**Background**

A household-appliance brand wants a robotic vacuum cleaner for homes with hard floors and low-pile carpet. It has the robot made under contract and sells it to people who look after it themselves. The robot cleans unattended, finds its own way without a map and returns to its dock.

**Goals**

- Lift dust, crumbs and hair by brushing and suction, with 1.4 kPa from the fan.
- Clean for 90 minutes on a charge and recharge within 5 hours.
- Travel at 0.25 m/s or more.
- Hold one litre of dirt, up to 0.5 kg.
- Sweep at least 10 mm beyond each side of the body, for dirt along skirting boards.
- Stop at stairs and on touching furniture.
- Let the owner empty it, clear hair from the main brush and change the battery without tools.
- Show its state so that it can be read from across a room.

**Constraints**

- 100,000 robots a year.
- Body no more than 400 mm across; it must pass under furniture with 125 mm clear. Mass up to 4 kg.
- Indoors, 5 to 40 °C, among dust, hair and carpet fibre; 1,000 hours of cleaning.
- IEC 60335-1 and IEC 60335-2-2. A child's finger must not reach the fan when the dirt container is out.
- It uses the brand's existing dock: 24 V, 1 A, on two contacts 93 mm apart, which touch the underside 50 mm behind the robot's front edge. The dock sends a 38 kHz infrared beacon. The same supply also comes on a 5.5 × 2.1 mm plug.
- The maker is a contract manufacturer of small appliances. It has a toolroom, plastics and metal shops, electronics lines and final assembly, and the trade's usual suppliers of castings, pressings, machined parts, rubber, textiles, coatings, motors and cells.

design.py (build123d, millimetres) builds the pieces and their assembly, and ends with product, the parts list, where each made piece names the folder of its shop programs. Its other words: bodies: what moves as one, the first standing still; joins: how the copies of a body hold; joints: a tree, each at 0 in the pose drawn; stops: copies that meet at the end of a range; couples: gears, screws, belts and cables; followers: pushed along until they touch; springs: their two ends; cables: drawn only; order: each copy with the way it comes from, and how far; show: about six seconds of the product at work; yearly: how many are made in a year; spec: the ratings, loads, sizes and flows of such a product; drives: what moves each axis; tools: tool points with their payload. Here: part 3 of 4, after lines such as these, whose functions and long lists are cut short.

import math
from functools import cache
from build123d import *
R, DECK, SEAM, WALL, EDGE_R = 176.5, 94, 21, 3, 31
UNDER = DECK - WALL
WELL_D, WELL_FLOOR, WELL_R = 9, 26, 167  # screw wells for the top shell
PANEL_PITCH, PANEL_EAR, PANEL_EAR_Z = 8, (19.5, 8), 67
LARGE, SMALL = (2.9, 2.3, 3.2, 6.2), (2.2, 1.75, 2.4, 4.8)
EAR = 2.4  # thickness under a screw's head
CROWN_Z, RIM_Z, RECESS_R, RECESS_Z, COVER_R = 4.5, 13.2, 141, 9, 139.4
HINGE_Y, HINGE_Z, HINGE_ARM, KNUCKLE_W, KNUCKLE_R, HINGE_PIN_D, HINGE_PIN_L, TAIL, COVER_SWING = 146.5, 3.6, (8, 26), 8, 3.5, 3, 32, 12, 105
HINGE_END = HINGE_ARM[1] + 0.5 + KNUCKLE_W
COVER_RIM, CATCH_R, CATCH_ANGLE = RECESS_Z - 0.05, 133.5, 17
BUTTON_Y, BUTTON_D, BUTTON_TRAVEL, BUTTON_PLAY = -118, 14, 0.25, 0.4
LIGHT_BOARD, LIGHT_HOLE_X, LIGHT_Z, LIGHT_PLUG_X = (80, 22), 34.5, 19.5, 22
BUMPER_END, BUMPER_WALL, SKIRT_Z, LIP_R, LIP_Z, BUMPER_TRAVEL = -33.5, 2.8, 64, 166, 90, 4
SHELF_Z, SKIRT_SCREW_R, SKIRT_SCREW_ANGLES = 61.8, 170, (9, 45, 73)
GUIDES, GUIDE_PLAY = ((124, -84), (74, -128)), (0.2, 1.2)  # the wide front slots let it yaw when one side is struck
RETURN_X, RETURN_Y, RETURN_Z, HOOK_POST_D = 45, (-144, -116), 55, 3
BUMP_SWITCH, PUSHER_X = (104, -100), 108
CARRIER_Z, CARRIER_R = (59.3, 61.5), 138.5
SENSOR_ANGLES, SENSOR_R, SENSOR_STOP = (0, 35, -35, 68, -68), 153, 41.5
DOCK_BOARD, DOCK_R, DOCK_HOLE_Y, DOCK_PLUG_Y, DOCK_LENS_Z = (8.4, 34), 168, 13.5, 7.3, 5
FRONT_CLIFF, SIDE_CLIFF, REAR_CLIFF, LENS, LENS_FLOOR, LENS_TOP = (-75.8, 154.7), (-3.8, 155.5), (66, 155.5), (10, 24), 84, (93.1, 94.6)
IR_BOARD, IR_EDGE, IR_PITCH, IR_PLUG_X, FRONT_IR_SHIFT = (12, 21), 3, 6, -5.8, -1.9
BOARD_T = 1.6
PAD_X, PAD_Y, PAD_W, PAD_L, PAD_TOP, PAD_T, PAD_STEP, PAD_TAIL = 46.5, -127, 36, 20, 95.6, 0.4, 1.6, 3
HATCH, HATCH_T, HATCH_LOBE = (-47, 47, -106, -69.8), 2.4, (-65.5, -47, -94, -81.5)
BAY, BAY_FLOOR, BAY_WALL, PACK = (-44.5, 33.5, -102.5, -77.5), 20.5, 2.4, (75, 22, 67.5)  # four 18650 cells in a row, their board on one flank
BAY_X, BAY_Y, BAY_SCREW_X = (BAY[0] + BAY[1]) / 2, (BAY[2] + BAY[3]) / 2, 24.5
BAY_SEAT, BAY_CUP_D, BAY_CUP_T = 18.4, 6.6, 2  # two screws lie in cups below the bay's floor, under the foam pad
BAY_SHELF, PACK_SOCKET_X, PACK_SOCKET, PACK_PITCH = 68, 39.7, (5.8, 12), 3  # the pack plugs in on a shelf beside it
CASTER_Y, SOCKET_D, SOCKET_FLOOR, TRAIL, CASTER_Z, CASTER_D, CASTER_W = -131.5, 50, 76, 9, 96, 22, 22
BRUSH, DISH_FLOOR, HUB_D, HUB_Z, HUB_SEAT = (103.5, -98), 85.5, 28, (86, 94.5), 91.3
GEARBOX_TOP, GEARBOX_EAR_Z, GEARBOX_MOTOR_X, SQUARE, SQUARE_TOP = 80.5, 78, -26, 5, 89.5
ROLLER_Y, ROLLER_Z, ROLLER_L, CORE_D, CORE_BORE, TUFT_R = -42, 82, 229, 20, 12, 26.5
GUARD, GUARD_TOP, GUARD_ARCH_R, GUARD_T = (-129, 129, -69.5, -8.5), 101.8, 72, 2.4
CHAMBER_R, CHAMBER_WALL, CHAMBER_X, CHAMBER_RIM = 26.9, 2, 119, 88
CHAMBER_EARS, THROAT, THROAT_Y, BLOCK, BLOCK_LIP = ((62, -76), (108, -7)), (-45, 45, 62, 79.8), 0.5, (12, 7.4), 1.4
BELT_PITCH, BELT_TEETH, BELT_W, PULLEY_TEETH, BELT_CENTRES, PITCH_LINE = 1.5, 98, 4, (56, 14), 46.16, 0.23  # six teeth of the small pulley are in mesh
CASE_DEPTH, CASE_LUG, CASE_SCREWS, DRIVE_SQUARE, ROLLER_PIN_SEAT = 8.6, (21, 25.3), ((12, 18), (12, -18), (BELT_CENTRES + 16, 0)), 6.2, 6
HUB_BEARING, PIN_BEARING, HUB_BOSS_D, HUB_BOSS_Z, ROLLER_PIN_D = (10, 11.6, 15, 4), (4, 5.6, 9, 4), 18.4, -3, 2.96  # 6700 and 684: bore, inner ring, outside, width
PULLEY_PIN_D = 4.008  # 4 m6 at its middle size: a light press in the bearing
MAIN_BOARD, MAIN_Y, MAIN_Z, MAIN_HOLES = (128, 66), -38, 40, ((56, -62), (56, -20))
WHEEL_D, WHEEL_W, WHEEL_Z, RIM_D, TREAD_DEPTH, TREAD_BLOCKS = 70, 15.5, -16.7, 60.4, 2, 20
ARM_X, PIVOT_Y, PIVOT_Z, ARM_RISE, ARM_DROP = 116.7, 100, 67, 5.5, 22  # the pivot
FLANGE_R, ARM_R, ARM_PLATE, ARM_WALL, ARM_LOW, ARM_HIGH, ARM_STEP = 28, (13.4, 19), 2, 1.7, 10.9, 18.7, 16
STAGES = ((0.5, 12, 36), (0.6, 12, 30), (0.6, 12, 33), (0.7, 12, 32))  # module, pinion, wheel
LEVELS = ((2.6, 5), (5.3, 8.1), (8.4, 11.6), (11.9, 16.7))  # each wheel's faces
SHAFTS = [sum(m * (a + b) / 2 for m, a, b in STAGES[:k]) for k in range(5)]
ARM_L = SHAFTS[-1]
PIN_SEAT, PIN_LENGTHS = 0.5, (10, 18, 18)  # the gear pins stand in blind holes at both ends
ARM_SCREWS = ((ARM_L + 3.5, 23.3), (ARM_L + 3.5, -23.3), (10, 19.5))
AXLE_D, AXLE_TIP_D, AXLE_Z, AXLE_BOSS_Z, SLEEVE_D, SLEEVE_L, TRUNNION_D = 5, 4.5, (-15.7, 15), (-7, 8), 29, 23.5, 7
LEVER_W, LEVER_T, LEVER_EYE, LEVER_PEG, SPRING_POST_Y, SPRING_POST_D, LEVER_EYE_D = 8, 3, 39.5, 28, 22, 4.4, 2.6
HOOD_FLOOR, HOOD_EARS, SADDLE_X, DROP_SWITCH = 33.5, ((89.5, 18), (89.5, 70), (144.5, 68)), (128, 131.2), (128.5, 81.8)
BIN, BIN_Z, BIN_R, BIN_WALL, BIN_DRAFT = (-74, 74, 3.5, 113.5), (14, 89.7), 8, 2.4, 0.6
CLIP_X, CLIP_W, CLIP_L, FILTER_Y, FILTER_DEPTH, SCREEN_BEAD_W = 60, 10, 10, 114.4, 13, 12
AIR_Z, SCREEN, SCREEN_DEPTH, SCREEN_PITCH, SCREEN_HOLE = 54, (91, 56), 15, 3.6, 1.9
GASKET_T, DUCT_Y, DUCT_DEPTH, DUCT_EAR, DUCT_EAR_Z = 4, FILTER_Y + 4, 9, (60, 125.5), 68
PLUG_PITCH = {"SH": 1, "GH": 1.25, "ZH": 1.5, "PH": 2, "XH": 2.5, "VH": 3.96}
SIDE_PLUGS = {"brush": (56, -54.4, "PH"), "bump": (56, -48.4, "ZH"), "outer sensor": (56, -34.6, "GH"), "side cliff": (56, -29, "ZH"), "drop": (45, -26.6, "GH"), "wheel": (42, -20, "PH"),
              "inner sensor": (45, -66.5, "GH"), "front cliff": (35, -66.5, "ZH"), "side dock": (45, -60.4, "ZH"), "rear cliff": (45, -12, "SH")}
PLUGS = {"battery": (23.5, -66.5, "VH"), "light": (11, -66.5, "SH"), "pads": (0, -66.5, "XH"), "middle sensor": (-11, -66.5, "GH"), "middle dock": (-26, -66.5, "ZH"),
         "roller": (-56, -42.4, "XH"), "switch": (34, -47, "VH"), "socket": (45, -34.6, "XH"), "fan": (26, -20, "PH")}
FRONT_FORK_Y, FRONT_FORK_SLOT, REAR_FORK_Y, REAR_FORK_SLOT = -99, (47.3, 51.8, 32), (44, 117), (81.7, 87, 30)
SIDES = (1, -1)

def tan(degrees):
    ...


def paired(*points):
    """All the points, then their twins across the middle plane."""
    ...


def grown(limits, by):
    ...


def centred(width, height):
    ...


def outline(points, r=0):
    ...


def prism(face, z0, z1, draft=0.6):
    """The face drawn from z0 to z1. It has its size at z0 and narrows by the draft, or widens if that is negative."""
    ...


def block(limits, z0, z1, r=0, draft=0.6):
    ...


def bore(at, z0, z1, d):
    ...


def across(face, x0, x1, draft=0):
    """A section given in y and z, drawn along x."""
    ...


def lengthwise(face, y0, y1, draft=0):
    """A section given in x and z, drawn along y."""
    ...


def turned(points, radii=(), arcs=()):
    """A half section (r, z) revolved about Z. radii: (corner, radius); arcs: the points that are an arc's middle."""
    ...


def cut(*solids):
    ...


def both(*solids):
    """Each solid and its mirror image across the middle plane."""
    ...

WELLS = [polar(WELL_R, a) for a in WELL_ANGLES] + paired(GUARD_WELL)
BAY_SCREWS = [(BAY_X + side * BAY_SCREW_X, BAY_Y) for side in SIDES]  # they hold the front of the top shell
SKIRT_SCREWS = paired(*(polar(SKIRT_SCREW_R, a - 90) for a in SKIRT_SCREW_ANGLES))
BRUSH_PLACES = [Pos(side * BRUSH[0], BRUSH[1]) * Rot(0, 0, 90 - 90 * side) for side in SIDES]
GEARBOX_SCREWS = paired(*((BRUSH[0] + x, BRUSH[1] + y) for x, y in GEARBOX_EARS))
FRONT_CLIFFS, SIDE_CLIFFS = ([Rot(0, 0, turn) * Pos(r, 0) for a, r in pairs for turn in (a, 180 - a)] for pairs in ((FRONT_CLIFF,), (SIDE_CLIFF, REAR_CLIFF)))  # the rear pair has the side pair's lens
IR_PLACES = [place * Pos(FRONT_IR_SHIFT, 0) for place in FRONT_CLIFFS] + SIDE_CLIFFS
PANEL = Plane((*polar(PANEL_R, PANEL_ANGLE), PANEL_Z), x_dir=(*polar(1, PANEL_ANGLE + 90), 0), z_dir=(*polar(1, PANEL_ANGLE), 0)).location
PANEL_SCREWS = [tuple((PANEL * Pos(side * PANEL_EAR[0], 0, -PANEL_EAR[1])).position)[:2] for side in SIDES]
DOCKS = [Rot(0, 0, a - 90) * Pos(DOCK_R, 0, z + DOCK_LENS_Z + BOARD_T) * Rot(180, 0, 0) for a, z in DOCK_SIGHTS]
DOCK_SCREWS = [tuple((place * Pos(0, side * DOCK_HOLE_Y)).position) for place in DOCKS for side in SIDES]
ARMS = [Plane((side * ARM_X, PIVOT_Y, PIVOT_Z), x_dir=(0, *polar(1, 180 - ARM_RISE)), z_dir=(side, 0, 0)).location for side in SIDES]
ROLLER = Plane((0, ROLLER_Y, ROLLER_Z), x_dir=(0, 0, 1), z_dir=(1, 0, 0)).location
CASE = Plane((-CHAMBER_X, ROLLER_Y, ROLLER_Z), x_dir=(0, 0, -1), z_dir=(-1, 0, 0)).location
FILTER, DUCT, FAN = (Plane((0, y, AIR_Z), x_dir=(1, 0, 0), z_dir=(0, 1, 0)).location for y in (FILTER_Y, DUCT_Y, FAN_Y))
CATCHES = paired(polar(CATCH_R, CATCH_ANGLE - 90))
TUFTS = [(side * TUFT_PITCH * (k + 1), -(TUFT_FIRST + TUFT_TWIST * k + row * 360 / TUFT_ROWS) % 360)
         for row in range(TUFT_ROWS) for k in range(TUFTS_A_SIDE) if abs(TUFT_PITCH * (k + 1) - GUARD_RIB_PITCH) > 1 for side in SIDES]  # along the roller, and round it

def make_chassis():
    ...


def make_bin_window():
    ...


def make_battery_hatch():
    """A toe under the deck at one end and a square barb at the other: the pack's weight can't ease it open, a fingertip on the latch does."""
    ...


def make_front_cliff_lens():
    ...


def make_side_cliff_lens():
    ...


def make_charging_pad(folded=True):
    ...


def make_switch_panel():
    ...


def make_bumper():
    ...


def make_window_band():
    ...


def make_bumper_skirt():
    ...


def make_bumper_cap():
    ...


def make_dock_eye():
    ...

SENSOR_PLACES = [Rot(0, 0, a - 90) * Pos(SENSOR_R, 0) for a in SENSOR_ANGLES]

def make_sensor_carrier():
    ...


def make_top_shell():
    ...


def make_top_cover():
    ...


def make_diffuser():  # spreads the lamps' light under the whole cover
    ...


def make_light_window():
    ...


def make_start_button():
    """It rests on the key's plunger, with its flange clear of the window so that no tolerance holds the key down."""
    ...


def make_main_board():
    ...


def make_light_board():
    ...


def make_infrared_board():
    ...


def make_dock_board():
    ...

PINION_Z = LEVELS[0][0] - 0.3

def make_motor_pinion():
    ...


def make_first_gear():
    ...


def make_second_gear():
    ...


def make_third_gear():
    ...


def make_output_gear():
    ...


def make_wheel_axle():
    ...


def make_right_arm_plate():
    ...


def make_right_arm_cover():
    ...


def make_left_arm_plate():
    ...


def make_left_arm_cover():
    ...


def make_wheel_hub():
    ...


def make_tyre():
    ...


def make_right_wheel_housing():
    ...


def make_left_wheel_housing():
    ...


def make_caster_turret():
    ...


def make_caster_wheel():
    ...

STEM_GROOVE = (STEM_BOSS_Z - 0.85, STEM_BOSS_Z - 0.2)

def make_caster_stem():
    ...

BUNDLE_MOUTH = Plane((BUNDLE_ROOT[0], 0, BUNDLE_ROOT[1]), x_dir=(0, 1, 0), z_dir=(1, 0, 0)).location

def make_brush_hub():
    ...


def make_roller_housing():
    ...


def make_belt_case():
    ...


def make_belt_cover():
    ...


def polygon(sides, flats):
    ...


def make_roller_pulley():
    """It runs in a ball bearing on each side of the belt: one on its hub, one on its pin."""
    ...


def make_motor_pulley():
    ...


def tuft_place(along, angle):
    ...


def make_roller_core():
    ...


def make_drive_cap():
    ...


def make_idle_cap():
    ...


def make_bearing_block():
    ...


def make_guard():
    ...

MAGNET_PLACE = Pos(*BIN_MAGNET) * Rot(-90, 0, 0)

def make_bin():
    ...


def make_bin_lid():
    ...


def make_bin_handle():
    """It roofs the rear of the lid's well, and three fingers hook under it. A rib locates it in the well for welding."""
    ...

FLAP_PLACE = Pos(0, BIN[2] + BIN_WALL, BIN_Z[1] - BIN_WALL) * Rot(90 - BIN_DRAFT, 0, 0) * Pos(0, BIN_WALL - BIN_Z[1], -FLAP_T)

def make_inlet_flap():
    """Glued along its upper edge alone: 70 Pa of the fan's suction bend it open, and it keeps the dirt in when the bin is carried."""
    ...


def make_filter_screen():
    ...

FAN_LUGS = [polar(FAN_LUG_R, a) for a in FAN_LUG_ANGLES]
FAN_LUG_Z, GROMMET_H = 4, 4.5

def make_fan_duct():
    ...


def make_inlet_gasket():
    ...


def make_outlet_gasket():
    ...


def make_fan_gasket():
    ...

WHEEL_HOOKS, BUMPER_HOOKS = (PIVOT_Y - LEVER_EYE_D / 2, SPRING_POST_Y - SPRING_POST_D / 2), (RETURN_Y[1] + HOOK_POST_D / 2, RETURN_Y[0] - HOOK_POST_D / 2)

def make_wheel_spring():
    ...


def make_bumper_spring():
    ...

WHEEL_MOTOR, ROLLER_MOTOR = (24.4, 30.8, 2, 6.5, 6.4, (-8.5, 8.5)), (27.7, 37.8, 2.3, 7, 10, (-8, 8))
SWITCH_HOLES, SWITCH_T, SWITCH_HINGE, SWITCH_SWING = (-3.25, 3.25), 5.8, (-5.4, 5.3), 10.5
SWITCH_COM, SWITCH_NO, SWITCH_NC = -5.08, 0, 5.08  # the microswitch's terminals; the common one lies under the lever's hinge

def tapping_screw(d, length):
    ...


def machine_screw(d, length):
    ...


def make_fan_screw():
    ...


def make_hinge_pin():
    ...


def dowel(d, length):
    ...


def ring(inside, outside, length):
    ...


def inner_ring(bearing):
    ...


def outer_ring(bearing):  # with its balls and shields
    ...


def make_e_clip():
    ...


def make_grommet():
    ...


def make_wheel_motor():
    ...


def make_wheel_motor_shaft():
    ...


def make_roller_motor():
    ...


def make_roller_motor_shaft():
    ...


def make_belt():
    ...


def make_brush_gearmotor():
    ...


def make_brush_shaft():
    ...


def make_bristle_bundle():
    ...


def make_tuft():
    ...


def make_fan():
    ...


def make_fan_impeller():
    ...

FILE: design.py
def make_pleated_filter():
    seat = grown(centred(*SCREEN), -1.58)
    with BuildPart() as cartridge:
        add(block(seat, 1.3, -FILTER_DEPTH, 1.6))
        cut(block(grown(seat, -2), 1.3, -FILTER_DEPTH, draft=0))
        folds = [(seat[0] + 1.5 + k * (2 * seat[1] - 3) / 28, -11.5 if k % 2 else -0.5) for k in range(29)]
        add(lengthwise(outline([*folds, *((x, z + 1.5) for x, z in folds[::-1])]), seat[2] + 1, seat[3] - 1))
    return cartridge.part


def make_battery():
    width, depth, height = PACK
    with BuildPart() as pack:
        add(block(centred(width, depth), 0, height, 9.2, 0))
        cut(*(Pos(k * (width - 1.4) / 4, depth / 2 + 3.4) * bore((0, 0), 0, height, 10) for k in (-1, 0, 1)))  # the sleeve shrinks between the cells
    return pack.part


def make_battery_socket():
    half = PACK_SOCKET[1] / 2
    with BuildPart() as socket:
        add([block(centred(*PACK_SOCKET), -11, 6, draft=0), block(centred(PACK_SOCKET[0], PACK_SOCKET[1] + 4), 0, 1.2, draft=0)])
        ear = across(outline([(half - 0.1, -BAY_WALL - 0.05), (half + 0.7, -BAY_WALL - 0.05), (half + 0.7, -BAY_WALL - 0.5), (half - 0.1, -7)]), -1.5, 1.5)
        add([ear, ear.mirror(Plane.XZ)])
        cut(block(centred(4.1, 9.9), -2, 6, draft=0))
    return socket.part


def make_battery_plug():
    with BuildPart() as plug:
        add([block(centred(4, 9.8), -2, 6, draft=0), block(centred(5, 11), 6, 12, 0.5, 0)])
    return plug.part


BATTERY_PAD = (62, 14, 3.5)  # as squeezed by the pack; it covers the screws' heads
PAD_SHEET = 5


def make_battery_pad():
    with BuildPart() as pad:
        add(block(centred(*BATTERY_PAD[:2]), 0, PAD_SHEET, 1, 0))
    return pad.part


def make_microswitch():
    with BuildPart() as case:
        add(block((-6.4, 6.4, -1.5, 5), 0, SWITCH_T, 0.4, 0))
        add([block((x - 0.25, x + 0.25, -5, -1.5), 2.3, 3.5, draft=0) for x in (SWITCH_COM, SWITCH_NO, SWITCH_NC)])
        cut(*(bore((x, 0), 0, SWITCH_T, 2) for x in SWITCH_HOLES), bore(SWITCH_HINGE, 1.2, 4.6, 1.3))
    return case.part


def make_microswitch_lever():
    with BuildPart() as lever:
        with Locations(Pos(*SWITCH_HINGE, SWITCH_T / 2) * Rot(0, 0, 12.5)):
            Cylinder(0.6, 3.2)
            Box(10.8, 0.3, 3.2, align=(Align.MIN, Align.CENTER, Align.CENTER))
    return lever.part


def make_power_switch():
    with BuildPart() as housing:
        add([block(centred(15, 10.5), 0, 1.5, 1, 0), block(centred(13.2, 8.2), 0, -10.5, draft=0), *(block((x - 0.4, x + 0.4, -1.4, 1.4), -10.5, -16.5, draft=0) for x in (0, 5))])
        add(both(lengthwise(outline([(6.55, -2), (7.3, -2.1), (7.3, -2.4), (6.55, -6.8)]), -1.9, 1.9)))  # snap wedges
        cut(block(centred(11.2, 6.8), -4, 2, draft=0), Plane.XZ * bore((0, 0.75), -3.85, 3.85, 1.3))
    return housing.part


def make_power_rocker():
    with BuildPart() as rocker:
        with Locations(Pos(0, 0, 0.75) * Rot(0, -11, 0)):
            add([lengthwise(outline([(0, 1.05), (4.9, 2), (5.3, 0), (4.8, -2), (-4.8, -2), (-5.3, 0), (-4.9, 2)]), -3.25, 3.25), Plane.XZ * bore((0, 0), -3.8, 3.8, 1.2)])
    return rocker.part


def make_charging_socket():
    with BuildPart() as socket:
        add(turned([(0, -13), (3.25, -13), (3.25, -8), (4, -8), (4, 0), (5, 0), (5, 2), (2.85, 2), (2.85, -7), (1, -7), (1, 0.5), (0, 0.5)]))
    return socket.part


def make_socket_nut():
    with BuildPart() as nut:
        add(prism(polygon(6, 13), 0, 4, 0))
        Hole(4)
    return nut.part


def make_key_switch():
    with BuildPart() as case:
        add(block(centred(6, 6), 0, 3.5, draft=0))
        cut(bore((0, 0), 2.5 - BUTTON_TRAVEL, 3.5, 3.6), bore((0, 0), 2.5 - BUTTON_TRAVEL, 3, 4.6))
    return case.part


def make_key_plunger():
    with BuildPart() as plunger:
        add([bore((0, 0), 2.5, 5, 3.5), bore((0, 0), 2.5, 3, 4.5)])
    return plunger.part


FLIP, UP, DOWN = Rot(180, 0, 0), (0, 0, 1), (0, 0, -1)


def from_inside(points, z):
    """Screws that point toward the deck, their heads bearing at z."""
    return [Pos(x, y, z) * FLIP for x, y in points]


CASTER = Pos(0, CASTER_Y, 0)
DROP_SWITCHES = [Pos(DROP_SWITCH[0], DROP_SWITCH[1], HOOD_FLOOR + 2 + SWITCH_T) * Rot(0, 180, 0), Pos(-DROP_SWITCH[0], DROP_SWITCH[1], HOOD_FLOOR + 2)]
BUMP_SWITCHES = [Pos(*BUMP_SWITCH, CARRIER_Z[0]) * FLIP, Pos(-BUMP_SWITCH[0], BUMP_SWITCH[1], CARRIER_Z[0] - SWITCH_T) * Rot(0, 0, 180)]
SENSOR_BOARDS = [place * Pos(0, 0, SENSOR_STOP - IR_EDGE) * Rot(0, -90, 0) * Rot(180, 0, 0) for place in SENSOR_PLACES]
CLIFF_BOARDS = [place * Pos(0, 0, LENS_FLOOR - WALL - BOARD_T) for place in IR_PLACES]
MAIN, LIGHT = Pos(0, MAIN_Y, MAIN_Z) * FLIP, Pos(0, BUTTON_Y, LIGHT_Z + BOARD_T) * FLIP
ROCKER, SOCKET = PANEL * Pos(-PANEL_PITCH, 0) * Rot(0, 0, 90), PANEL * Pos(PANEL_PITCH, 0)
BELT_MOTOR, KEY = CASE * Pos(BELT_CENTRES, 0), LIGHT * Pos(0, 0, BOARD_T)
BLOCK_PLACE = ROLLER * Pos(0, 0, CHAMBER_X + 0.3)
PACK_Z, PACK_PLUG = BAY_FLOOR + BATTERY_PAD[2], Pos(PACK_SOCKET_X, BAY_Y, BAY_SHELF)
SPRING_Z = PIVOT_Z - LEVER_EYE

if __name__ == "__main__":
    large, small, bay_screw = tapping_screw(2.9, 9.5), tapping_screw(2.2, 9.5), tapping_screw(2.9, 8)
    front_lens, side_lens, ir_board, pad = make_front_cliff_lens(), make_side_cliff_lens(), make_infrared_board(), make_charging_pad()
    motor, rotor, pinion, axle, hub, tyre = make_wheel_motor(), make_wheel_motor_shaft(), make_motor_pinion(), make_wheel_axle(), make_wheel_hub(), make_tyre()
    gears = make_first_gear(), make_second_gear(), make_third_gear(), make_output_gear()
    gearmotor, brush_shaft, brush_hub, bundle, tuft = make_brush_gearmotor(), make_brush_shaft(), make_brush_hub(), make_bristle_bundle(), make_tuft()
    switch, lever, wheel_spring, bumper_spring, grommet = make_microswitch(), make_microswitch_lever(), make_wheel_spring(), make_bumper_spring(), make_grommet()
    motor_screw, brush_screw, axle_bush, magnet = machine_screw(2.5, 5), machine_screw(3, 8), ring(5, 9, 5), dowel(6, 3)
    fan_screw, hinge_pin, dock_board = make_fan_screw(), make_hinge_pin(), make_dock_board()
    short_pin, long_pin = (dowel(2, length) for length in PIN_LENGTHS[:2])
    assembly = Compound(children=[
        make_chassis(),  # Chassis-1
        make_bin_window(),  # Bin window-1
        *[Pos(side * PAD_X, PAD_Y) * pad for side in SIDES],  # Charging pad
        *[place * front_lens for place in FRONT_CLIFFS],  # Front cliff lens
        *[place * side_lens for place in SIDE_CLIFFS],  # Side cliff lens
        *[place * ir_board for place in CLIFF_BOARDS + SENSOR_BOARDS],  # Infrared board
        *[place * FLIP * small for place in CLIFF_BOARDS],  # Cliff screw
        CASTER * make_caster_turret(),  # Caster turret-1
        CASTER * make_caster_stem(),  # Caster stem-1
        CASTER * Pos(0, 0, STEM_GROOVE[0] + 0.03) * make_e_clip(),  # Stem clip-1
        CASTER * Pos(-14, -TRAIL, CASTER_Z) * Rot(0, 90, 0) * dowel(3, 28),  # Caster axle-1
        CASTER * Pos(0, -TRAIL, CASTER_Z) * Rot(0, 90, 0) * make_caster_wheel(),  # Caster wheel-1
        PANEL * make_switch_panel(),  # Switch panel-1
        ROCKER * make_power_switch(),  # Power switch-1
        ROCKER * make_power_rocker(),  # Power rocker-1
        SOCKET * make_charging_socket(),  # Charging socket-1
        SOCKET * Pos(0, 0, -6) * make_socket_nut(),  # Socket nut-1

        *[place * large for place in from_inside(PANEL_SCREWS, PANEL_EAR_Z - EAR)],  # Panel screw
        *[place * gearmotor for place in BRUSH_PLACES],  # Brush gearmotor
        *[place * brush_shaft for place in BRUSH_PLACES],  # Brush shaft
        *[place * large for place in from_inside(GEARBOX_SCREWS, GEARBOX_EAR_Z - EAR)],  # Gearmotor screw
        *[place * brush_hub for place in BRUSH_PLACES],  # Brush hub
        *[place * Rot(0, 0, 90 * k) * bundle for place in BRUSH_PLACES for k in range(4)],  # Bristle bundle
        *[place * Pos(0, 0, HUB_SEAT) * brush_screw for place in BRUSH_PLACES],  # Brush screw
        make_roller_housing(),  # Roller housing-1
        *[place * large for place in from_inside(paired(*CHAMBER_EARS), ROLLER_Z - EAR)],  # Head screw
        Pos(0, THROAT_Y, (THROAT[2] + THROAT[3]) / 2) * Rot(-90, 0, 0) * make_inlet_gasket(),  # Inlet gasket-1
        CASE * make_belt_case(),  # Belt case-1
        *[CASE * Pos(CASE_LUG[0], side * CASE_LUG[1], 2) * large for side in SIDES],  # Case screw
        BELT_MOTOR * make_roller_motor(),  # Roller motor-1
        BELT_MOTOR * make_roller_motor_shaft(),  # Roller motor shaft-1
        BELT_MOTOR * make_motor_pulley(),  # Motor pulley-1
        CASE * make_roller_pulley(),  # Roller pulley-1
        CASE * Pos(0, 0, 2.5) * dowel(PULLEY_PIN_D, 12),  # Pulley pin-1
        CASE * Pos(0, 0, 3.15) * make_belt(),  # Belt-1
        CASE * Pos(0, 0, CASE_DEPTH) * make_belt_cover(),  # Belt cover-1
        CASE * Pos(0, 0, 2 - HUB_BEARING[3]) * inner_ring(HUB_BEARING),  # Hub bearing inner ring-1
        CASE * Pos(0, 0, 2 - HUB_BEARING[3]) * outer_ring(HUB_BEARING),  # Hub bearing outer ring-1
        CASE * Pos(0, 0, CASE_DEPTH) * inner_ring(PIN_BEARING),  # Pin bearing inner ring-1
        CASE * Pos(0, 0, CASE_DEPTH) * outer_ring(PIN_BEARING),  # Pin bearing outer ring-1
        *[CASE * Pos(*p, CASE_DEPTH + 1.6) * large for p in CASE_SCREWS],  # Belt cover screw
        ROLLER * make_roller_core(),  # Roller core-1
        *[ROLLER * tuft_place(*t) * tuft for t in TUFTS],  # Tuft
        ROLLER * Pos(0, 0, -ROLLER_L / 2) * FLIP * make_drive_cap(),  # Drive cap-1
        ROLLER * Pos(0, 0, ROLLER_L / 2) * make_idle_cap(),  # Idle cap-1
        ROLLER * Pos(0, 0, ROLLER_L / 2 - ROLLER_PIN_SEAT) * dowel(ROLLER_PIN_D, 18),  # Roller pin-1
        BLOCK_PLACE * make_bearing_block(),  # Bearing block-1
        BLOCK_PLACE * Pos(0, 0, BLOCK_LIP) * ring(3, 6, 6),  # Roller bush-1
        make_guard(),  # Guard-1
        ARMS[0] * make_right_arm_plate(),  # Right arm plate-1
        ARMS[1] * make_left_arm_plate(),  # Left arm plate-1
        ARMS[0] * make_right_arm_cover(),  # Right arm cover-1
        ARMS[1] * make_left_arm_cover(),  # Left arm cover-1
        *[arm * Pos(x, side * y) * FLIP * small for arm, side in zip(ARMS, SIDES) for x, y in ARM_SCREWS],  # Arm screw
        *[arm * motor for arm in ARMS],  # Wheel motor
        *[arm * rotor for arm in ARMS],  # Wheel motor shaft
        *[arm * Pos(0, y, ARM_PLATE) * motor_screw for arm in ARMS for y in WHEEL_MOTOR[5]],  # Motor screw
        *[BELT_MOTOR * Pos(0, y, 2) * motor_screw for y in ROLLER_MOTOR[5]],  # Motor screw
        *[arm * Pos(0, 0, PINION_Z) * pinion for arm in ARMS],  # Motor pinion
        *[arm * Pos(SHAFTS[1], 0, PIN_SEAT) * short_pin for arm in ARMS],  # Short gear pin
        *[arm * Pos(x, 0, PIN_SEAT) * long_pin for arm in ARMS for x in SHAFTS[2:4]],  # Long gear pin
        *[arm * Pos(SHAFTS[1], 0, LEVELS[0][0]) * gears[0] for arm in ARMS],  # First gear
        *[arm * Pos(SHAFTS[2], 0, LEVELS[1][0]) * gears[1] for arm in ARMS],  # Second gear
        *[arm * Pos(SHAFTS[3], 0, LEVELS[2][0]) * gears[2] for arm in ARMS],  # Third gear
        *[arm * Pos(ARM_L, 0, LEVELS[3][0]) * gears[3] for arm in ARMS],  # Output gear
        *[arm * Pos(ARM_L, 0, z) * axle_bush for arm in ARMS for z in (AXLE_BOSS_Z[0], AXLE_BOSS_Z[1] - 5)],  # Axle bush
        *[arm * Pos(ARM_L, 0) * axle for arm in ARMS],  # Wheel axle
        *[arm * Pos(ARM_L, 0, WHEEL_Z) * hub for arm in ARMS],  # Wheel hub
        *[arm * Pos(ARM_L, 0, WHEEL_Z) * tyre for arm in ARMS],  # Tyre
        make_right_wheel_housing(),  # Right wheel housing-1
        make_left_wheel_housing(),  # Left wheel housing-1
        *[place * large for place in from_inside(paired(*HOOD_EARS), PIVOT_Z - EAR)],  # Housing screw
        *[Pos(side * (ARM_X + LEVER_T / 2), WHEEL_HOOKS[0], SPRING_Z) * Rot(90, 0, 0) * wheel_spring for side in SIDES],  # Wheel spring
        *[place * switch for place in DROP_SWITCHES + BUMP_SWITCHES],  # Microswitch
        *[place * lever for place in DROP_SWITCHES + BUMP_SWITCHES],  # Microswitch lever
        DUCT * make_fan_duct(),  # Fan duct-1
        DUCT * Pos(0, 0, -GASKET_T) * make_outlet_gasket(),  # Outlet gasket-1
        DUCT * Pos(0, 0, DUCT_DEPTH) * make_fan_gasket(),  # Fan gasket-1
        FAN * make_fan(),  # Fan-1
        FAN * make_fan_impeller(),  # Fan impeller-1
        *[FAN * Pos(*p, FAN_LUG_Z - 1.5) * grommet for p in FAN_LUGS],  # Grommet
        *[FAN * Pos(*p, FAN_LUG_Z - 1.5 + GROMMET_H) * fan_screw for p in FAN_LUGS],  # Fan screw
        *[place * large for place in from_inside(paired(DUCT_EAR), DUCT_EAR_Z - EAR)],  # Duct screw
        make_bumper(),  # Bumper-1
        make_window_band(),  # Window band-1
        make_bumper_skirt(),  # Bumper skirt-1
        make_bumper_cap(),  # Bumper cap-1
        Pos(0, -R, SEAM) * Rot(90, 0, 0) * make_dock_eye(),  # Dock eye-1
        *[place * dock_board for place in DOCKS],  # Dock board
        *[Pos(x, y, z - BOARD_T) * FLIP * small for x, y, z in DOCK_SCREWS],  # Dock screw
        *[place * small for place in from_inside(SKIRT_SCREWS, SHELF_Z)],  # Skirt screw
        make_sensor_carrier(),  # Sensor carrier-1
        *[place * large for place in from_inside(paired(*GUIDES), CARRIER_Z[0])],  # Carrier screw
        *[Pos(side * RETURN_X, BUMPER_HOOKS[0], RETURN_Z) * Rot(90, 0, 0) * bumper_spring for side in SIDES],  # Bumper spring
        MAIN * make_main_board(),  # Main board-1
        *[place * large for place in from_inside(paired(*MAIN_HOLES), MAIN_Z - BOARD_T)],  # Board screw
        make_top_shell(),  # Top shell-1
        *[Pos(*p, WELL_FLOOR) * large for p in WELLS],  # Shell screw
        *[Pos(*p, BAY_SEAT) * bay_screw for p in BAY_SCREWS],  # Bay screw
        make_light_window(),  # Light window-1
        Pos(0, BUTTON_Y) * make_start_button(),  # Start button-1
        LIGHT * make_light_board(),  # Light board-1
        KEY * make_key_switch(),  # Key switch-1
        KEY * make_key_plunger(),  # Key plunger-1
        *[Pos(*p, LIGHT_Z + BOARD_T) * small for p in paired((LIGHT_HOLE_X, BUTTON_Y))],  # Light board screw
        make_top_cover(),  # Top cover-1
        make_diffuser(),  # Diffuser-1
        *[Pos(side * (HINGE_END - HINGE_PIN_L), HINGE_Y, HINGE_Z) * Rot(0, side * 90, 0) * hinge_pin for side in SIDES],  # Hinge pin
        *[Pos(*p, z) * magnet for z in (RECESS_Z, COVER_RIM - 3) for p in CATCHES],  # Magnet
        Pos(BAY_X, BAY_Y, BAY_FLOOR) * make_battery_pad(),  # Battery pad-1
        Pos(BAY_X, BAY_Y, PACK_Z) * make_battery(),  # Battery-1
        PACK_PLUG * make_battery_socket(),  # Battery socket-1
        PACK_PLUG * make_battery_plug(),  # Battery plug-1
        make_battery_hatch(),  # Battery hatch-1
        make_bin(),  # Bin-1
        make_bin_lid(),  # Bin lid-1
        make_bin_handle(),  # Bin handle-1
        MAGNET_PLACE * dowel(6, 2),  # Bin magnet-1
        FLAP_PLACE * make_inlet_flap(),  # Inlet flap-1
        FILTER * make_filter_screen(),  # Filter screen-1
        FILTER * make_pleated_filter(),  # Pleated filter-1
    ])


def copies(name, *numbers):
    return [f"{name}-{k}" for k in numbers or (1,)]


def count(name, n):
    return copies(name, *range(1, n + 1))


def point(place, x=0, y=0, z=0):
    return [round(v, 3) + 0.0 for v in (place * Pos(x, y, z)).position]


def way(place, x=0, y=0, z=1):
    return [round(v, 5) + 0.0 for v in (place * Pos(x, y, z)).position - place.position]


def made(material, finish, *names, **more):
    return {name: {"folder": name.lower().replace(" ", "_"), "material": material, "finish": finish, **more} for name in names}


def bought(kind, *names, **more):
    return {name: {"bought": kind, **more} for name in names}


def unit(kind, *parts):
    """A bought unit, each of its parts as name, material, finish, grams and threads."""
    return {name: {"bought": kind, "material": material, "finish": finish, "grams": grams, **({"threads": threads} if threads else {})} for name, material, finish, grams, *threads in parts}


def tapped(d, pitch, start, end):
    return {"male": False, "d": d, "pitch": pitch, "from": start, "to": end}


GREY, BLACK, WHITE = "#4a4f51 plastic", "#1d1d1f plastic", "#eeeae0 plastic"
PIECES = {
    **made("PC-ABS V0", GREY, "Chassis", "Top shell", "Battery hatch", "Bumper", "Bumper skirt", "Bumper cap", "Switch panel"),
    **made("PC", "#2a2c2e smoked clear", "Bin window", "Bin"),
    **made("PC", "#dfe6ea plastic", "Top cover", "Diffuser", "Light window"),
    **made("PC", "#3a181d plastic", "Window band", "Dock eye"),
    **made("PC", "#161618 plastic", "Front cliff lens", "Side cliff lens"),
    **made("ABS", "#45aee0 plastic", "Guard"),
    **made("ABS", "#45484b plastic", "Filter screen", "Start button"),
    **made("ABS", BLACK, "Sensor carrier", "Roller housing", "Belt cover", "Roller core", "Drive cap", "Idle cap", "Bearing block", "Fan duct", "Bin lid", "Bin handle", "Wheel hub", "Right wheel housing", "Left wheel housing"),
    **made("ABS V0", BLACK, "Belt case"),  # it carries the roller motor
    **made("PA6-GF30", BLACK, "Right arm plate", "Left arm plate", "Right arm cover", "Left arm cover"),
    **made("acetal (POM)", WHITE, "Motor pinion", "Second gear", "Output gear", "Roller pulley", "Motor pulley"),
    **made("PA6", WHITE, "First gear", "Third gear"),
    **made("acetal (POM)", BLACK, "Caster turret"),
    **made("PA6", BLACK, "Caster wheel", "Brush hub"),
    **made("TPE", "#252527 rubber", "Tyre"),
    **made("cold-heading steel C10C", "nickel", "Wheel axle", "Caster stem"),
    **made("brass C260", "#b5b8ba nickel", "Charging pad", set=True),
    **made("spring steel", "steel", "Wheel spring", "Bumper spring"),
    **made("foam", "dark grey foam", "Inlet gasket", "Outlet gasket", "Fan gasket", "Battery pad"),
    **made("PET", "clear", "Inlet flap", flexible=True),
    **made("FR4", "green", "Main board", "Light board", "Infrared board", "Dock board"),
    **bought("TAPPING 2.9x9.5", "Panel screw", "Gearmotor screw", "Head screw", "Case screw", "Belt cover screw", "Housing screw", "Duct screw", "Carrier screw", "Board screw", "Shell screw"),
    **bought("TAPPING 2.9x8", "Bay screw"),
    **bought("TAPPING 2.2x9.5", "Cliff screw", "Arm screw", "Skirt screw", "Light board screw", "Dock screw"),
    **unit("washer-head screw for plastics 2.2 x 9.5, head 8", ("Fan screw", "steel", "zinc steel", 0.6, {"male": True, "d": SMALL[0], "pitch": -0.98, "from": [0, 0, 0], "to": [0, 0, -9.5]})),
    **bought("ISO7045 M2.5x5", "Motor screw"),  # with a locking patch
    **bought("ISO7045 M3x8", "Brush screw", finish="blackened steel"),  # with a locking patch; the square carries the torque
    **unit("grooved pin ISO 8745 3 x 32, half length", ("Hinge pin", "steel", "zinc steel", 1.8)),
    **bought("ISO2338 2x10", "Short gear pin"),
    **bought("ISO2338 2x18", "Long gear pin"),
    **unit("ground steel shaft 3 d8 x 18, drawn at 2.96", ("Roller pin", "steel", "steel", 1)),
    **bought("ISO2338 3x28", "Caster axle"),
    **bought("ISO2338 4x12", "Pulley pin"),
    **bought("DIN6799 3.2", "Stem clip"),
    **bought("MAGNET 6x3", "Magnet"),
    **bought("MAGNET 6x2", "Bin magnet"),
    **bought("JACK 5.5x2.1", "Charging socket"),
    **bought("ISO4035 M8x1", "Socket nut"),
    **unit("sintered bronze bush 5 x 9 x 5", ("Axle bush", "sintered bronze", "bronze", 1.45)),
    **bought("BEARING 684", "Pin bearing inner ring", "Pin bearing outer ring"),
    **unit("ball bearing 6700 2RS, 10 x 15 x 4", ("Hub bearing inner ring", "steel", "steel", 0.7), ("Hub bearing outer ring", "steel", "steel", 1.2)),
    **unit("sintered bronze bush 3 x 6 x 6", ("Roller bush", "sintered bronze", "bronze", 0.85)),
    **bought("rubber grommet for a 7 mm hole, 5 mm bore, 1.5 mm panel", "Grommet", material="rubber", finish="black rubber", grams=0.25, flexible=True),
    **bought(f"timing belt round-tooth {BELT_PITCH} mm, {BELT_W} wide, endless, {BELT_PITCH * BELT_TEETH} long, {BELT_TEETH} teeth", "Belt", material="rubber", finish="black rubber", grams=0.8, flexible=True),
    **bought("tuft of nylon bristles, 0.2 mm filament", "Tuft", material="nylon bristle", finish="#2b2b2d plastic", grams=0.2, flexible=True),
    **bought("fanned bundle of nylon bristles, 0.25 mm filament", "Bristle bundle", material="nylon bristle", finish="#a9a9a9 plastic", grams=0.7, flexible=True),
    **unit("brushed DC motor 370, 12 V, 6000 rpm, 0.3 A rated, 1.6 A stalled, with flatted shaft and Hall encoder", ("Wheel motor", "steel", "zinc steel", 52, *(tapped(2.5, 0.45, [0, y, 0], [0, y, -3.5]) for y in WHEEL_MOTOR[5])), ("Wheel motor shaft", "steel", "steel", 4)),
    **unit("brushed DC motor 385, 14.4 V, 7000 rpm, 0.7 A rated, 3 A stalled, with flatted shaft", ("Roller motor", "steel", "zinc steel", 75, *(tapped(2.5, 0.45, [0, y, 0], [0, y, -3.5]) for y in ROLLER_MOTOR[5])), ("Roller motor shaft", "steel", "steel", 1.5)),
    **unit("flat spur gear motor 50:1, 12 V, 150 rpm, 0.03 N m, 1.5 W", ("Brush gearmotor", "steel", "zinc steel", 62), ("Brush shaft", "acetal (POM)", WHITE, 2, tapped(3, 0.5, [0, 0, SQUARE_TOP], [0, 0, SQUARE_TOP - 8]))),
    **unit("brushless fan motor 14.4 V 15 W, 14000 rpm, with driver, centrifugal impeller and scroll, 1.4 kPa", ("Fan", "PBT-GF30", BLACK, 115), ("Fan impeller", "PBT-GF30", WHITE, 25)),
    **unit("lithium-ion battery pack, 4 cells 18650 in series, 14.4 V 3.5 Ah, with protection board, fuse, thermistor and lead", ("Battery", "lithium-ion cells", "#2f7fd6 plastic", 210)),
    **unit("keyed and latched wire-to-wire connector, 3 poles at 3 mm, 8 A: panel half", ("Battery socket", "pa66", BLACK, 1.2)),
    **unit("keyed and latched wire-to-wire connector, 3 poles at 3 mm, 8 A: half on the pack's lead", ("Battery plug", "pa66", BLACK, 0.7)),
    **unit("pleated air filter cartridge, class E10, in a felt frame, 88 x 53 x 14", ("Pleated filter", "filter paper", "white", 14)),
    **unit("subminiature microswitch with lever, 13 x 6, 3 A", ("Microswitch", "pbt", BLACK, 0.5), ("Microswitch lever", "stainless steel 301", "stainless steel", 0.1)),
    **unit("rectangular rocker switch 15 x 10.5, cut-out 13.5 x 8.5, 1-pole, 6 A", ("Power switch", "pa66", BLACK, 1.4), ("Power rocker", "pa66", BLACK, 0.5)),
    **unit("tactile switch 6 x 6 x 5, 1.6 N", ("Key switch", "pa66", BLACK, 0.2), ("Key plunger", "pa66", BLACK, 0.05)),
}

HANDS = ("right", "left")
GEAR_NAMES = ("Motor pinion", "First gear", "Second gear", "Third gear", "Output gear")
GEAR_BODIES = ("rotor", "first gear", "second gear", "third gear", "wheel")
SWITCH_NAMES = ("right drop switch", "left drop switch", "right bump switch", "left bump switch")


def nth(name, k, each=1):
    """The copies that belong to side k."""
    return copies(name, *range(k * each + 1, (k + 1) * each + 1))


def hinge(name, on, place, at=(0, 0, 0), axis=(0, 0, 1), **more):
    return {"name": name, "type": "hinge", "on": on, "moves": name, "at": point(place, *at), "axis": way(place, *axis), **more}


def put(what, side=DOWN, travel=110):
    return {"put": what, "from": list(side), "travel": travel}


def steered(what, *path):
    """What comes in by several straight moves."""
    return {"put": what, "path": list(path)}


def group(name, *steps):
    return {"group": name, "steps": list(steps)}


def first(what):
    return {"put": what}


BODIES = {
    "frame": copies("Chassis"),
    "roller": [*copies("Roller core"), *count("Tuft", len(TUFTS)), "Drive cap-1", "Idle cap-1", "Roller pin-1", "Roller pulley-1", "Pulley pin-1", "Hub bearing inner ring-1", "Pin bearing inner ring-1"],
    "roller rotor": ["Roller motor shaft-1", "Motor pulley-1"],
    "fan": ["Fan impeller-1"],
    "caster": ["Caster turret-1", "Caster stem-1", "Stem clip-1", "Caster axle-1"],
    "caster wheel": ["Caster wheel-1"],
    "bumper": ["Bumper-1", "Window band-1", "Bumper skirt-1", "Bumper cap-1", "Dock eye-1", *count("Skirt screw", 6), *count("Dock board", len(DOCKS)), *count("Dock screw", len(DOCK_SCREWS))],
    "cover": ["Top cover-1", "Diffuser-1", *copies("Magnet", 3, 4)],
    "bin": ["Bin-1", "Bin lid-1", "Bin handle-1", "Bin magnet-1", "Inlet flap-1", "Filter screen-1", "Pleated filter-1"],
    "button": ["Start button-1", "Key plunger-1"],
    "rocker": ["Power rocker-1"],
    **{name: nth("Microswitch lever", k) for k, name in enumerate(SWITCH_NAMES)},
}
JOINTS = [
    hinge("roller", "frame", ROLLER),
    hinge("roller rotor", "frame", BELT_MOTOR, axis=DOWN),
    hinge("fan", "frame", FAN),
    hinge("caster", "frame", CASTER, (0, 0, SOCKET_FLOOR)),
    hinge("caster wheel", "caster", CASTER, (0, -TRAIL, CASTER_Z), (1, 0, 0)),
    hinge("cover", "frame", Pos(0, HINGE_Y, HINGE_Z), axis=(1, 0, 0), range=[0, COVER_SWING], lifted=True, holds_by="hand"),
    hinge("rocker", "frame", ROCKER, (0, 0, 0.75), (0, 1, 0), range=[0, 22]),
    {"name": "bumper", "type": "slide", "on": "frame", "moves": "bumper", "at": [0, GUIDES[1][1], SHELF_Z], "axis": [0, 1, 0], "range": [0, BUMPER_TRAVEL]},
    {"name": "button", "type": "slide", "on": "frame", "moves": "button", "at": [0, BUTTON_Y, RECESS_Z], "axis": UP, "range": [0, BUTTON_TRAVEL]},
    {"name": "bin", "type": "slide", "on": "frame", "moves": "bin", "at": [0, (BIN[2] + BIN[3]) / 2, AIR_Z], "axis": DOWN, "range": [0, DECK], "comes_out": True, "lifted": True, "after": {"cover": COVER_SWING},
     "holds_by": ["Outlet gasket-1", "Filter screen-1"]},
    *(hinge(name, "frame", place, (*SWITCH_HINGE, SWITCH_T / 2), DOWN, range=[0, SWITCH_SWING]) for name, place in zip(SWITCH_NAMES, DROP_SWITCHES + BUMP_SWITCHES)),
]
JOINS = [
    ["Bin window-1", "Chassis-1", "weld"], ["Battery hatch-1", "Chassis-1", "snap"], ["Guard-1", "Chassis-1", "snap"], ["Battery pad-1", "Chassis-1", "glue"],
    ["Caster stem-1", "Caster turret-1", "press"], ["Caster axle-1", "Caster turret-1", "snap"], ["Power switch-1", "Switch panel-1", "snap"],
    ["Inlet gasket-1", "Roller housing-1", "glue"], ["Outlet gasket-1", "Fan duct-1", "glue"], ["Fan gasket-1", "Fan duct-1", "glue"],
    ["Motor pulley-1", "Roller motor shaft-1", "press"], ["Pulley pin-1", "Roller pulley-1", "press"],
    ["Hub bearing inner ring-1", "Roller pulley-1", "press"], ["Hub bearing outer ring-1", "Belt case-1", "press"], ["Pin bearing inner ring-1", "Pulley pin-1", "press"], ["Pin bearing outer ring-1", "Belt cover-1", "press"],
    ["Battery socket-1", "Chassis-1", "snap"], ["Bin handle-1", "Bin lid-1", "weld"], ["Bin magnet-1", "Bin-1", "glue"],
    # The bushes and bearings, and the pins of gears, pulley and roller, stand between a shoulder and a neighbour, so none depends on its press fit to stay in
    ["Drive cap-1", "Roller core-1", "weld"], ["Idle cap-1", "Roller core-1", "weld"], ["Roller pin-1", "Idle cap-1", "press"], ["Roller bush-1", "Bearing block-1", "press"],
    ["Window band-1", "Bumper-1", "weld"], ["Bumper cap-1", "Bumper-1", "weld"], ["Dock eye-1", "Bumper-1", "glue"],
    ["Light window-1", "Top shell-1", "weld"], ["Diffuser-1", "Top cover-1", "weld"], ["Key switch-1", "Light board-1", "solder"],
    ["Bin lid-1", "Bin-1", "snap"], ["Inlet flap-1", "Bin-1", "glue"], ["Filter screen-1", "Bin-1", "snap"],
    ["Pleated filter-1", "Filter screen-1", "press"],  # its felt frame is half a millimetre oversize and is drawn as squeezed
    *([tuft, "Roller core-1", "press"] for tuft in count("Tuft", len(TUFTS))),
]
COUPLES = [{"follows": "roller rotor", "drive": "roller", "between": ["Motor pulley-1", "Roller pulley-1"], "belt": "Belt-1"}]
STOPS = [{"joint": "bumper", "at": at, "between": ["Bumper-1", "Chassis-1"]} for at in (0, BUMPER_TRAVEL)]
STOPS += [{"joint": "cover", "at": at, "between": ["Top cover-1", "Top shell-1"]} for at in (0, COVER_SWING)]
DRIVES = [
    {"joint": "roller", "by": ["Roller motor-1", "Roller motor shaft-1"], "rated": 0.04, "peak": 0.18, "speed": 1380 * 6},
    {"joint": "fan", "by": ["Fan-1", "Fan impeller-1"], "rated": 0.007, "peak": 0.015, "speed": 14000 * 6},
]
FOLLOWERS, SPRINGS, WHEEL_STEPS, BRUSH_STEPS = [], [], [], []
for k, (hand, side, arm) in enumerate(zip(HANDS, SIDES, ARMS)):
    n, out, inward = k + 1, (side, 0, 0), (-side, 0, 0)
    plate, cover, housing = (f"{hand.title()} {piece}-1" for piece in ("arm plate", "arm cover", "wheel housing"))
    train, pins = [f"{name}-{n}" for name in GEAR_NAMES], [*nth("Short gear pin", k), *nth("Long gear pin", k, 2)]
    drive_motor, brush_motor = [f"Wheel motor-{n}", f"Wheel motor shaft-{n}"], [f"Brush gearmotor-{n}", f"Brush shaft-{n}"]
    BODIES |= {
        f"{hand} arm": [plate, cover, drive_motor[0], *pins, *nth("Arm screw", k, 3), *nth("Motor screw", k, 2), *nth("Axle bush", k, 2)],
        f"{hand} rotor": [drive_motor[1], train[0]],
        **{f"{hand} {body}": [gear] for body, gear in zip(GEAR_BODIES[1:4], train[1:4])},
        f"{hand} wheel": [train[4], f"Wheel axle-{n}", f"Wheel hub-{n}", f"Tyre-{n}"],
        f"{hand} brush": [brush_motor[1], f"Brush hub-{n}", f"Brush screw-{n}", *nth("Bristle bundle", k, 4)],
    }
    JOINTS += [
        hinge(f"{hand} arm", "frame", arm, axis=(0, 0, -side), range=[0, ARM_DROP], holds_by="load"),  # drawn at ride height, where 11 N of the robot's weight hold it against 7 N of its spring, in reverse too; fully dropped, the spring still gives 5 N
        *(hinge(f"{hand} {body}", f"{hand} arm", arm, (x, 0, 0), (0, 0, side)) for body, x in zip(GEAR_BODIES, SHAFTS)),
        hinge(f"{hand} brush", "frame", BRUSH_PLACES[k], (0, 0, DISH_FLOOR), (0, 0, -side)),
    ]
    COUPLES += [{"follows": f"{hand} {GEAR_BODIES[s]}", "drive": f"{hand} {GEAR_BODIES[s + 1]}", "ratio": -STAGES[s][2] / STAGES[s][1], "between": train[s:s + 2]} for s in (3, 2, 1, 0)]
    JOINS += [
        *([piece, plate, "press"] for piece in (*pins, *nth("Axle bush", k, 2))), [train[0], drive_motor[1], "press"],
        [train[4], f"Wheel axle-{n}", "press"], [f"Wheel hub-{n}", f"Wheel axle-{n}", "press"], [f"Tyre-{n}", f"Wheel hub-{n}", "overmould"],  # gear and hub sit on the axle's knurls
        [f"Microswitch-{n}", housing, "glue"], [f"Microswitch-{n + 2}", "Sensor carrier-1", "glue"],  # each on two pegs, which take the load
        [f"Magnet-{n}", "Top shell-1", "glue"], [f"Magnet-{n + 2}", "Top cover-1", "glue"], [f"Hinge pin-{n}", "Top shell-1", "press"],
        [f"Charging pad-{n}", "Chassis-1", "stake"],
        *([bundle, f"Brush hub-{n}", "press"] for bundle in nth("Bristle bundle", k, 4)),  # stapled in like the tufts
    ]
    STOPS += [{"joint": f"{hand} arm", "at": at, "between": [plate, housing]} for at in (0, ARM_DROP)]
    FOLLOWERS += [{"joint": f"{hand} drop switch", "between": [f"Microswitch lever-{n}", plate], "toward": -1}, {"joint": f"{hand} bump switch", "between": [f"Microswitch lever-{n + 2}", "Bumper-1"], "toward": -1}]
    spring_x = side * (ARM_X + LEVER_T / 2)
    SPRINGS += [
        {"copy": f"Wheel spring-{n}", "from": [f"{hand} arm", [spring_x, WHEEL_HOOKS[0], SPRING_Z]], "to": ["frame", [spring_x, WHEEL_HOOKS[1], SPRING_Z]]},
        {"copy": f"Bumper spring-{n}", "from": ["bumper", [side * RETURN_X, BUMPER_HOOKS[0], RETURN_Z]], "to": ["frame", [side * RETURN_X, BUMPER_HOOKS[1], RETURN_Z]]},
    ]
    DRIVES += [{"joint": f"{hand} wheel", "by": drive_motor, "rated": 0.13, "peak": 0.55, "speed": 85 * 6}, {"joint": f"{hand} brush", "by": brush_motor, "rated": 0.03, "peak": 0.08, "speed": 150 * 6}]
    WHEEL_STEPS += [
        group(f"{hand} axle", first([train[4]]), put([f"Wheel axle-{n}"], out, 40)),
        group(f"{hand} tyred wheel", first([f"Wheel hub-{n}"]), put([f"Tyre-{n}"], out, 25)),
        group(f"{hand} drive", first([plate]), put(copies("Axle bush", 2 * n - 1), inward, 30), put(copies("Axle bush", 2 * n), out, 20), put(pins, out, 25),
              put(drive_motor, inward, 40), put(nth("Motor screw", k, 2), out, 25), *(put([gear], out, 25) for gear in train[:4]), put([f"@{hand} axle"], out, 45),
              put([cover], out, 25), put(nth("Arm screw", k, 3), inward, 50), put([f"@{hand} tyred wheel"], inward, 50)),
        put([f"@{hand} drive"]),
        group(f"{hand} housing", first([housing]), put([f"Microswitch-{n}", f"Microswitch lever-{n}"], UP, 40)),
        put([f"@{hand} housing"]), put(nth("Housing screw", k, 3)), put([f"Wheel spring-{n}"]),
    ]
    BRUSH_STEPS += [
        group(f"{hand} side brush", first([f"Brush hub-{n}"]), *(put([bundle], way(BRUSH_PLACES[k] * Rot(0, 0, 90 * b) * BUNDLE_MOUTH), 15) for b, bundle in enumerate(nth("Bristle bundle", k, 4)))),
        put([f"@{hand} side brush"], UP, 30), put([f"Brush screw-{n}"], UP, 30),
    ]

PLUS_X, MINUS_X, REAR, FRONT = (1, 0, 0), (-1, 0, 0), (0, 1, 0), (0, -1, 0)
ORDER = [
    first(["Chassis-1"]), put(["Bin window-1"]), put(count("Charging pad", 2), UP, 20), put(["Battery socket-1"], UP, 50),
    put([*count("Front cliff lens", 2), *count("Side cliff lens", 4)], UP, 20), put(count("Infrared board", 6)), put(count("Cliff screw", 6)),
    group("caster roll", first(["Caster wheel-1"]), put(["Caster axle-1"], PLUS_X, 30)),
    group("whole caster", first(["Caster turret-1"]), put(["Caster stem-1"], UP, 45), put(["@caster roll"], UP, 30)),
    put(["@whole caster"], UP, 45), steered(["Stem clip-1"], [-8, 0, 0], [0, 0, -70]),
    group("panel", first(["Switch panel-1"]), put(["Power switch-1", "Power rocker-1"], way(PANEL), 30), put(["Charging socket-1"], way(PANEL), 30), put(["Socket nut-1"], way(PANEL, z=-1), 25)),
    put(["@panel"]), put(count("Panel screw", 2)),
    *(put([f"Brush gearmotor-{n}", f"Brush shaft-{n}"]) for n in (1, 2)), put(count("Gearmotor screw", 6)),
    group("pinned pulley", first(["Roller pulley-1"]), put(["Pulley pin-1"], MINUS_X, 20)),
    group("case cover", first(["Belt cover-1"]), put(["Pin bearing inner ring-1", "Pin bearing outer ring-1"], PLUS_X, 10)),
    group("belt drive", first(["Belt case-1"]), put(["Hub bearing inner ring-1", "Hub bearing outer ring-1"], MINUS_X, 15),
          put(["Roller motor-1", "Roller motor shaft-1"], PLUS_X, 20), put(copies("Motor screw", 5, 6), MINUS_X, 20), put(["Motor pulley-1"], MINUS_X, 20),
          put(["Belt-1"], MINUS_X, 20), put(["@pinned pulley"], MINUS_X, 30), put(["@case cover"], MINUS_X, 20), put(count("Belt cover screw", 3), MINUS_X, 20)),
    group("roller head", first(["Roller housing-1"]), put(["Inlet gasket-1"], REAR, 10), put(["@belt drive"], MINUS_X, 60), put(count("Case screw", 2), MINUS_X, 25)),
    put(["@roller head"]), put(count("Head screw", 4)),
    *WHEEL_STEPS,
    group("blower", first(["Fan-1", "Fan impeller-1"]), put(count("Grommet", 3), REAR, 35)),
    group("suction unit", first(["Fan duct-1"]), put(["Outlet gasket-1"], FRONT, 10), put(["Fan gasket-1"], REAR, 15), put(["@blower"], REAR, 20), put(count("Fan screw", 3), REAR, 40)),
    put(["@suction unit"]), put(count("Duct screw", 2)),
    group("whole bumper", first(["Bumper-1"]), put(["Bumper skirt-1"], UP, 20), put(count("Skirt screw", 6), DOWN, 60),
          put(count("Dock board", len(DOCKS)), DOWN, 40), put(count("Dock screw", len(DOCK_SCREWS)), DOWN, 40), put(["Window band-1"], FRONT, 150), put(["Bumper cap-1"], DOWN, 15), put(["Dock eye-1"], FRONT, 10)),
    put(["@whole bumper"]),
    group("carrier", first(["Sensor carrier-1"]), put(copies("Infrared board", *range(7, 12)), DOWN, 30), *(put([f"Microswitch-{n}", f"Microswitch lever-{n}"], DOWN, 50) for n in (3, 4))),
    put(["@carrier"]), put(count("Carrier screw", 4)), put(count("Bumper spring", 2)),
    put(["Main board-1"]), put(count("Board screw", 4)),
    group("keyed board", first(["Light board-1"]), put(["Key switch-1", "Key plunger-1"], DOWN, 10)),
    group("top", first(["Top shell-1"]), put(copies("Magnet", 1, 2), DOWN, 20), put(["Light window-1"], UP), put(["Start button-1"], UP), put(["@keyed board"], UP), put(count("Light board screw", 2), UP)),
    put(["@top"]), put(count("Shell screw", len(WELLS)), UP), put(count("Bay screw", len(BAY_SCREWS)), UP),
    put(["Battery pad-1"], UP), put(["Battery-1"], UP), put(["Battery plug-1"], UP, 40),
    {"put": ["Battery hatch-1"], "turn": {"at": [HATCH[1], BAY_Y, UNDER], "axis": REAR, "angle": 12}, "path": [[-4.5, 0, 0.6], [0, 0, 30]]},
    group("roller end", first(["Bearing block-1"]), put(["Roller bush-1"], PLUS_X, 10)),
    group("brush roller", first(["Roller core-1"]), *(put(copies("Tuft", k + 1, k + 2), way(ROLLER * tuft_place(*TUFTS[k])), 25) for k in range(0, len(TUFTS), 2)),
          put(["Drive cap-1"], MINUS_X, 15), put(["Idle cap-1"], PLUS_X, 15), put(["Roller pin-1"], PLUS_X, 15), put(["@roller end"], PLUS_X, 15)),
    {"put": ["@brush roller"], "turn": {"at": [-ROLLER_L / 2 + 0.9, ROLLER_Y, ROLLER_Z], "axis": FRONT, "angle": 7}, "path": [[7, 0, 0.9], [0, 0, 60]]},
    {"put": ["Guard-1"], "turn": {"at": [0, GUARD[2], UNDER], "axis": PLUS_X, "angle": 15}, "path": [[0, 3, 1], [0, 0, 40]]},
    *BRUSH_STEPS,
    group("filter", first(["Filter screen-1"]), put(["Pleated filter-1"], way(FILTER), 20)),
    group("handled lid", first(["Bin lid-1"]), put(["Bin handle-1"], DOWN, 10)),
    group("whole bin", first(["Bin-1"]), put(["Bin magnet-1"], FRONT, 10), steered(["Inlet flap-1"], [0, 5, 0], [0, 0, -80]), put(["@filter"], way(FILTER), 50), put(["@handled lid"], DOWN, 25)),
    put(["@whole bin"]),
    group("lit cover", first(["Top cover-1"]), put(copies("Magnet", 3, 4), UP, 10), put(["Diffuser-1"], UP, 15)),
    put(["@lit cover"], DOWN, 20), put(["Hinge pin-1"], PLUS_X, 40), put(["Hinge pin-2"], MINUS_X, 40),
]

def cleaning(turns, right, left, **more):
    """Brushes, roller and fan run on while the wheels come to the angles given."""
    return {"right brush": 720 * turns, "left brush": 720 * turns, "roller": -1080 * turns, "fan": 2160 * turns, "right wheel": -right, "left wheel": -left, "caster wheel": -1.6 * (right + left), **more}


def lead(d, colour, *corners, moving=None, free=False):
    """A cable in straight runs, with a bend of 3.4 diameters at each corner. Its end may ride on a moving body, and the last two bends may hang free."""
    points = [Vector(c) for c in corners]
    runs = [(b - a).normalized() for a, b in zip(points, points[1:])]
    marks = [(points[0], runs[0])]
    for corner, before, after in zip(points[1:], runs, runs[1:]):
        reach = 3.4 * d * tan(before.get_angle(after) / 2)
        marks += [(corner - before * reach, before), (corner + after * reach, after)]
    marks = [*(marks[:-3] if free else marks), (points[-1], runs[-1])]
    bodies = ["frame"] * (len(marks) - 1) + [moving or "frame"]
    return {"d": d, "finish": f"{colour} plastic", "through": [[body, [round(v, 2) for v in at], [round(v, 3) for v in heading]] for body, (at, heading) in zip(bodies, marks)]}


def wires(*colours):
    """A plug's wires from pin 1 on, each with its place along the row, in pitches."""
    return [(colour, k - (len(colours) - 1) / 2) for k, colour in enumerate(colours)]


def sensor_pin(pin, behind=0):
    return IR_PLUG_X - 1.2, pin, -behind


def dock_pin(pin, behind=0):
    return -DOCK_BOARD[0] / 2 - behind, DOCK_PLUG_Y - pin, BOARD_T + 1.5


def from_plug(name, level, pin, side=1):
    """Out of a plug on the main board to the level that the cable runs on, under the top shell."""
    x, y, series = (PLUGS | SIDE_PLUGS)[name]
    return [(side * x + pin * PLUG_PITCH[series], y, z) for z in (MAIN_Z - BOARD_T, level)]


def round_bay(name, level, pin, side, lane):
    """From a plug at the main board's front edge, along the battery bay and through the fork at its end."""
    start, x = from_plug(name, level, pin, side if name in SIDE_PLUGS else 1), side * (FRONT_FORK_SLOT[0] + 0.8 + 1.45 * lane)
    along = [(start[1][0] + side * 8, BAY_LANE[0], level)] if abs(x - start[1][0]) > 20 else []
    return [*start, *along, *((x, y, level) for y in BAY_LANE)]


def up_to(end, level):
    """From that level straight to a terminal."""
    return (*end[:2], level), end


def round_to(place, level, end, out):
    """From that level to a terminal that points sideways: its tip and the corner before it, in its part's coordinates."""
    return *up_to(point(place, *out), level), point(place, *end)


# Rails
#   VM, 12 to 16.8 V, 1.5 A on average, 2.6 A on carpet, 7 A for a moment if all stall: from the battery through a slow 5 A fuse and the power switch, which cuts all drives
#   DCIN, 24 V 1 A from the mains adapter: from the charging pads or the socket, each through a diode, to an electrolytic that damps the surge of docking and a CN3704 charger. That needs neither controller nor power switch:
#     it wakes a flat pack with 0.15 A, charges with 1 A to 16.8 V within 1%, stops at 0.09 A, and watches the pack's thermistor
#   5 V, 0.6 A: AP63205 from VM, for the lamps and the buzzer; 3.3 V, 0.25 A: AMS1117 from 5 V, for the controller, radio, encoders and infrared boards
# Drivers, inputs and their cables. Motors, switches, socket and pads have their leads soldered on before the modules go in, so each is only plugged in at the main board
#   wheel motors and encoders: a DRV8871 each, limited to 0.94 A, which gives 0.55 N m and spares the gears, and two timer inputs; six wires, plug "wheel"
#   roller motor, 3 A stalled, and side brush motors, 0.5 A stalled: an AO3400A each, with diode and shunt; two wires, plugs "roller" and "brush"
#     a resettable fuse in the roller's supply holds 1.1 A and trips at 2.2 A, whatever transistor and controller do
#     the right side brush motor has red on its plus terminal and turns clockwise, seen on its shaft; the left one has red on minus, so both brushes sweep inward
#   fan, 1.1 A: its own driver, with a speed output and a tachometer input; four wires, plug "fan". A Hall switch on the main board stops fan and brushes when the bin is out
#   cliff and wall sensors: a pulsed lamp rail, a steady 3.3 V and an analogue input each, read with the lamp on and off to take daylight out; four wires, plugs "cliff" and "sensor"
#   dock receivers, 38 kHz: an input each; three wires, plug "dock"
#   bump and drop switches: an input each, on COM and NC, so that a pressed lever or a broken lead opens the loop; two wires, plugs "bump" and "drop"
#   start/stop button and lamps: an input and an open-drain data output, pulled up to 5 V on the light board; four wires, plug "light"
LOW, MIDDLE, HIGH, UPPER = 17.2, 21.5, 24.5, 28  # levels of the harness
LANE_X, LANE_Y, BAY_LANE = (REAR_FORK_SLOT[0] + 0.9, REAR_FORK_SLOT[1] - 1), -20, (-73.8, FRONT_FORK_Y - 8)  # between bin and wheel, ahead of the bin, and round the battery bay
PAIR, PACK_WIRES = wires("red", "black"), wires("red", "yellow", "black")
SENSOR_WIRES, DOCK_WIRES = wires("orange", "red", "white", "black"), wires("red", "white", "black")
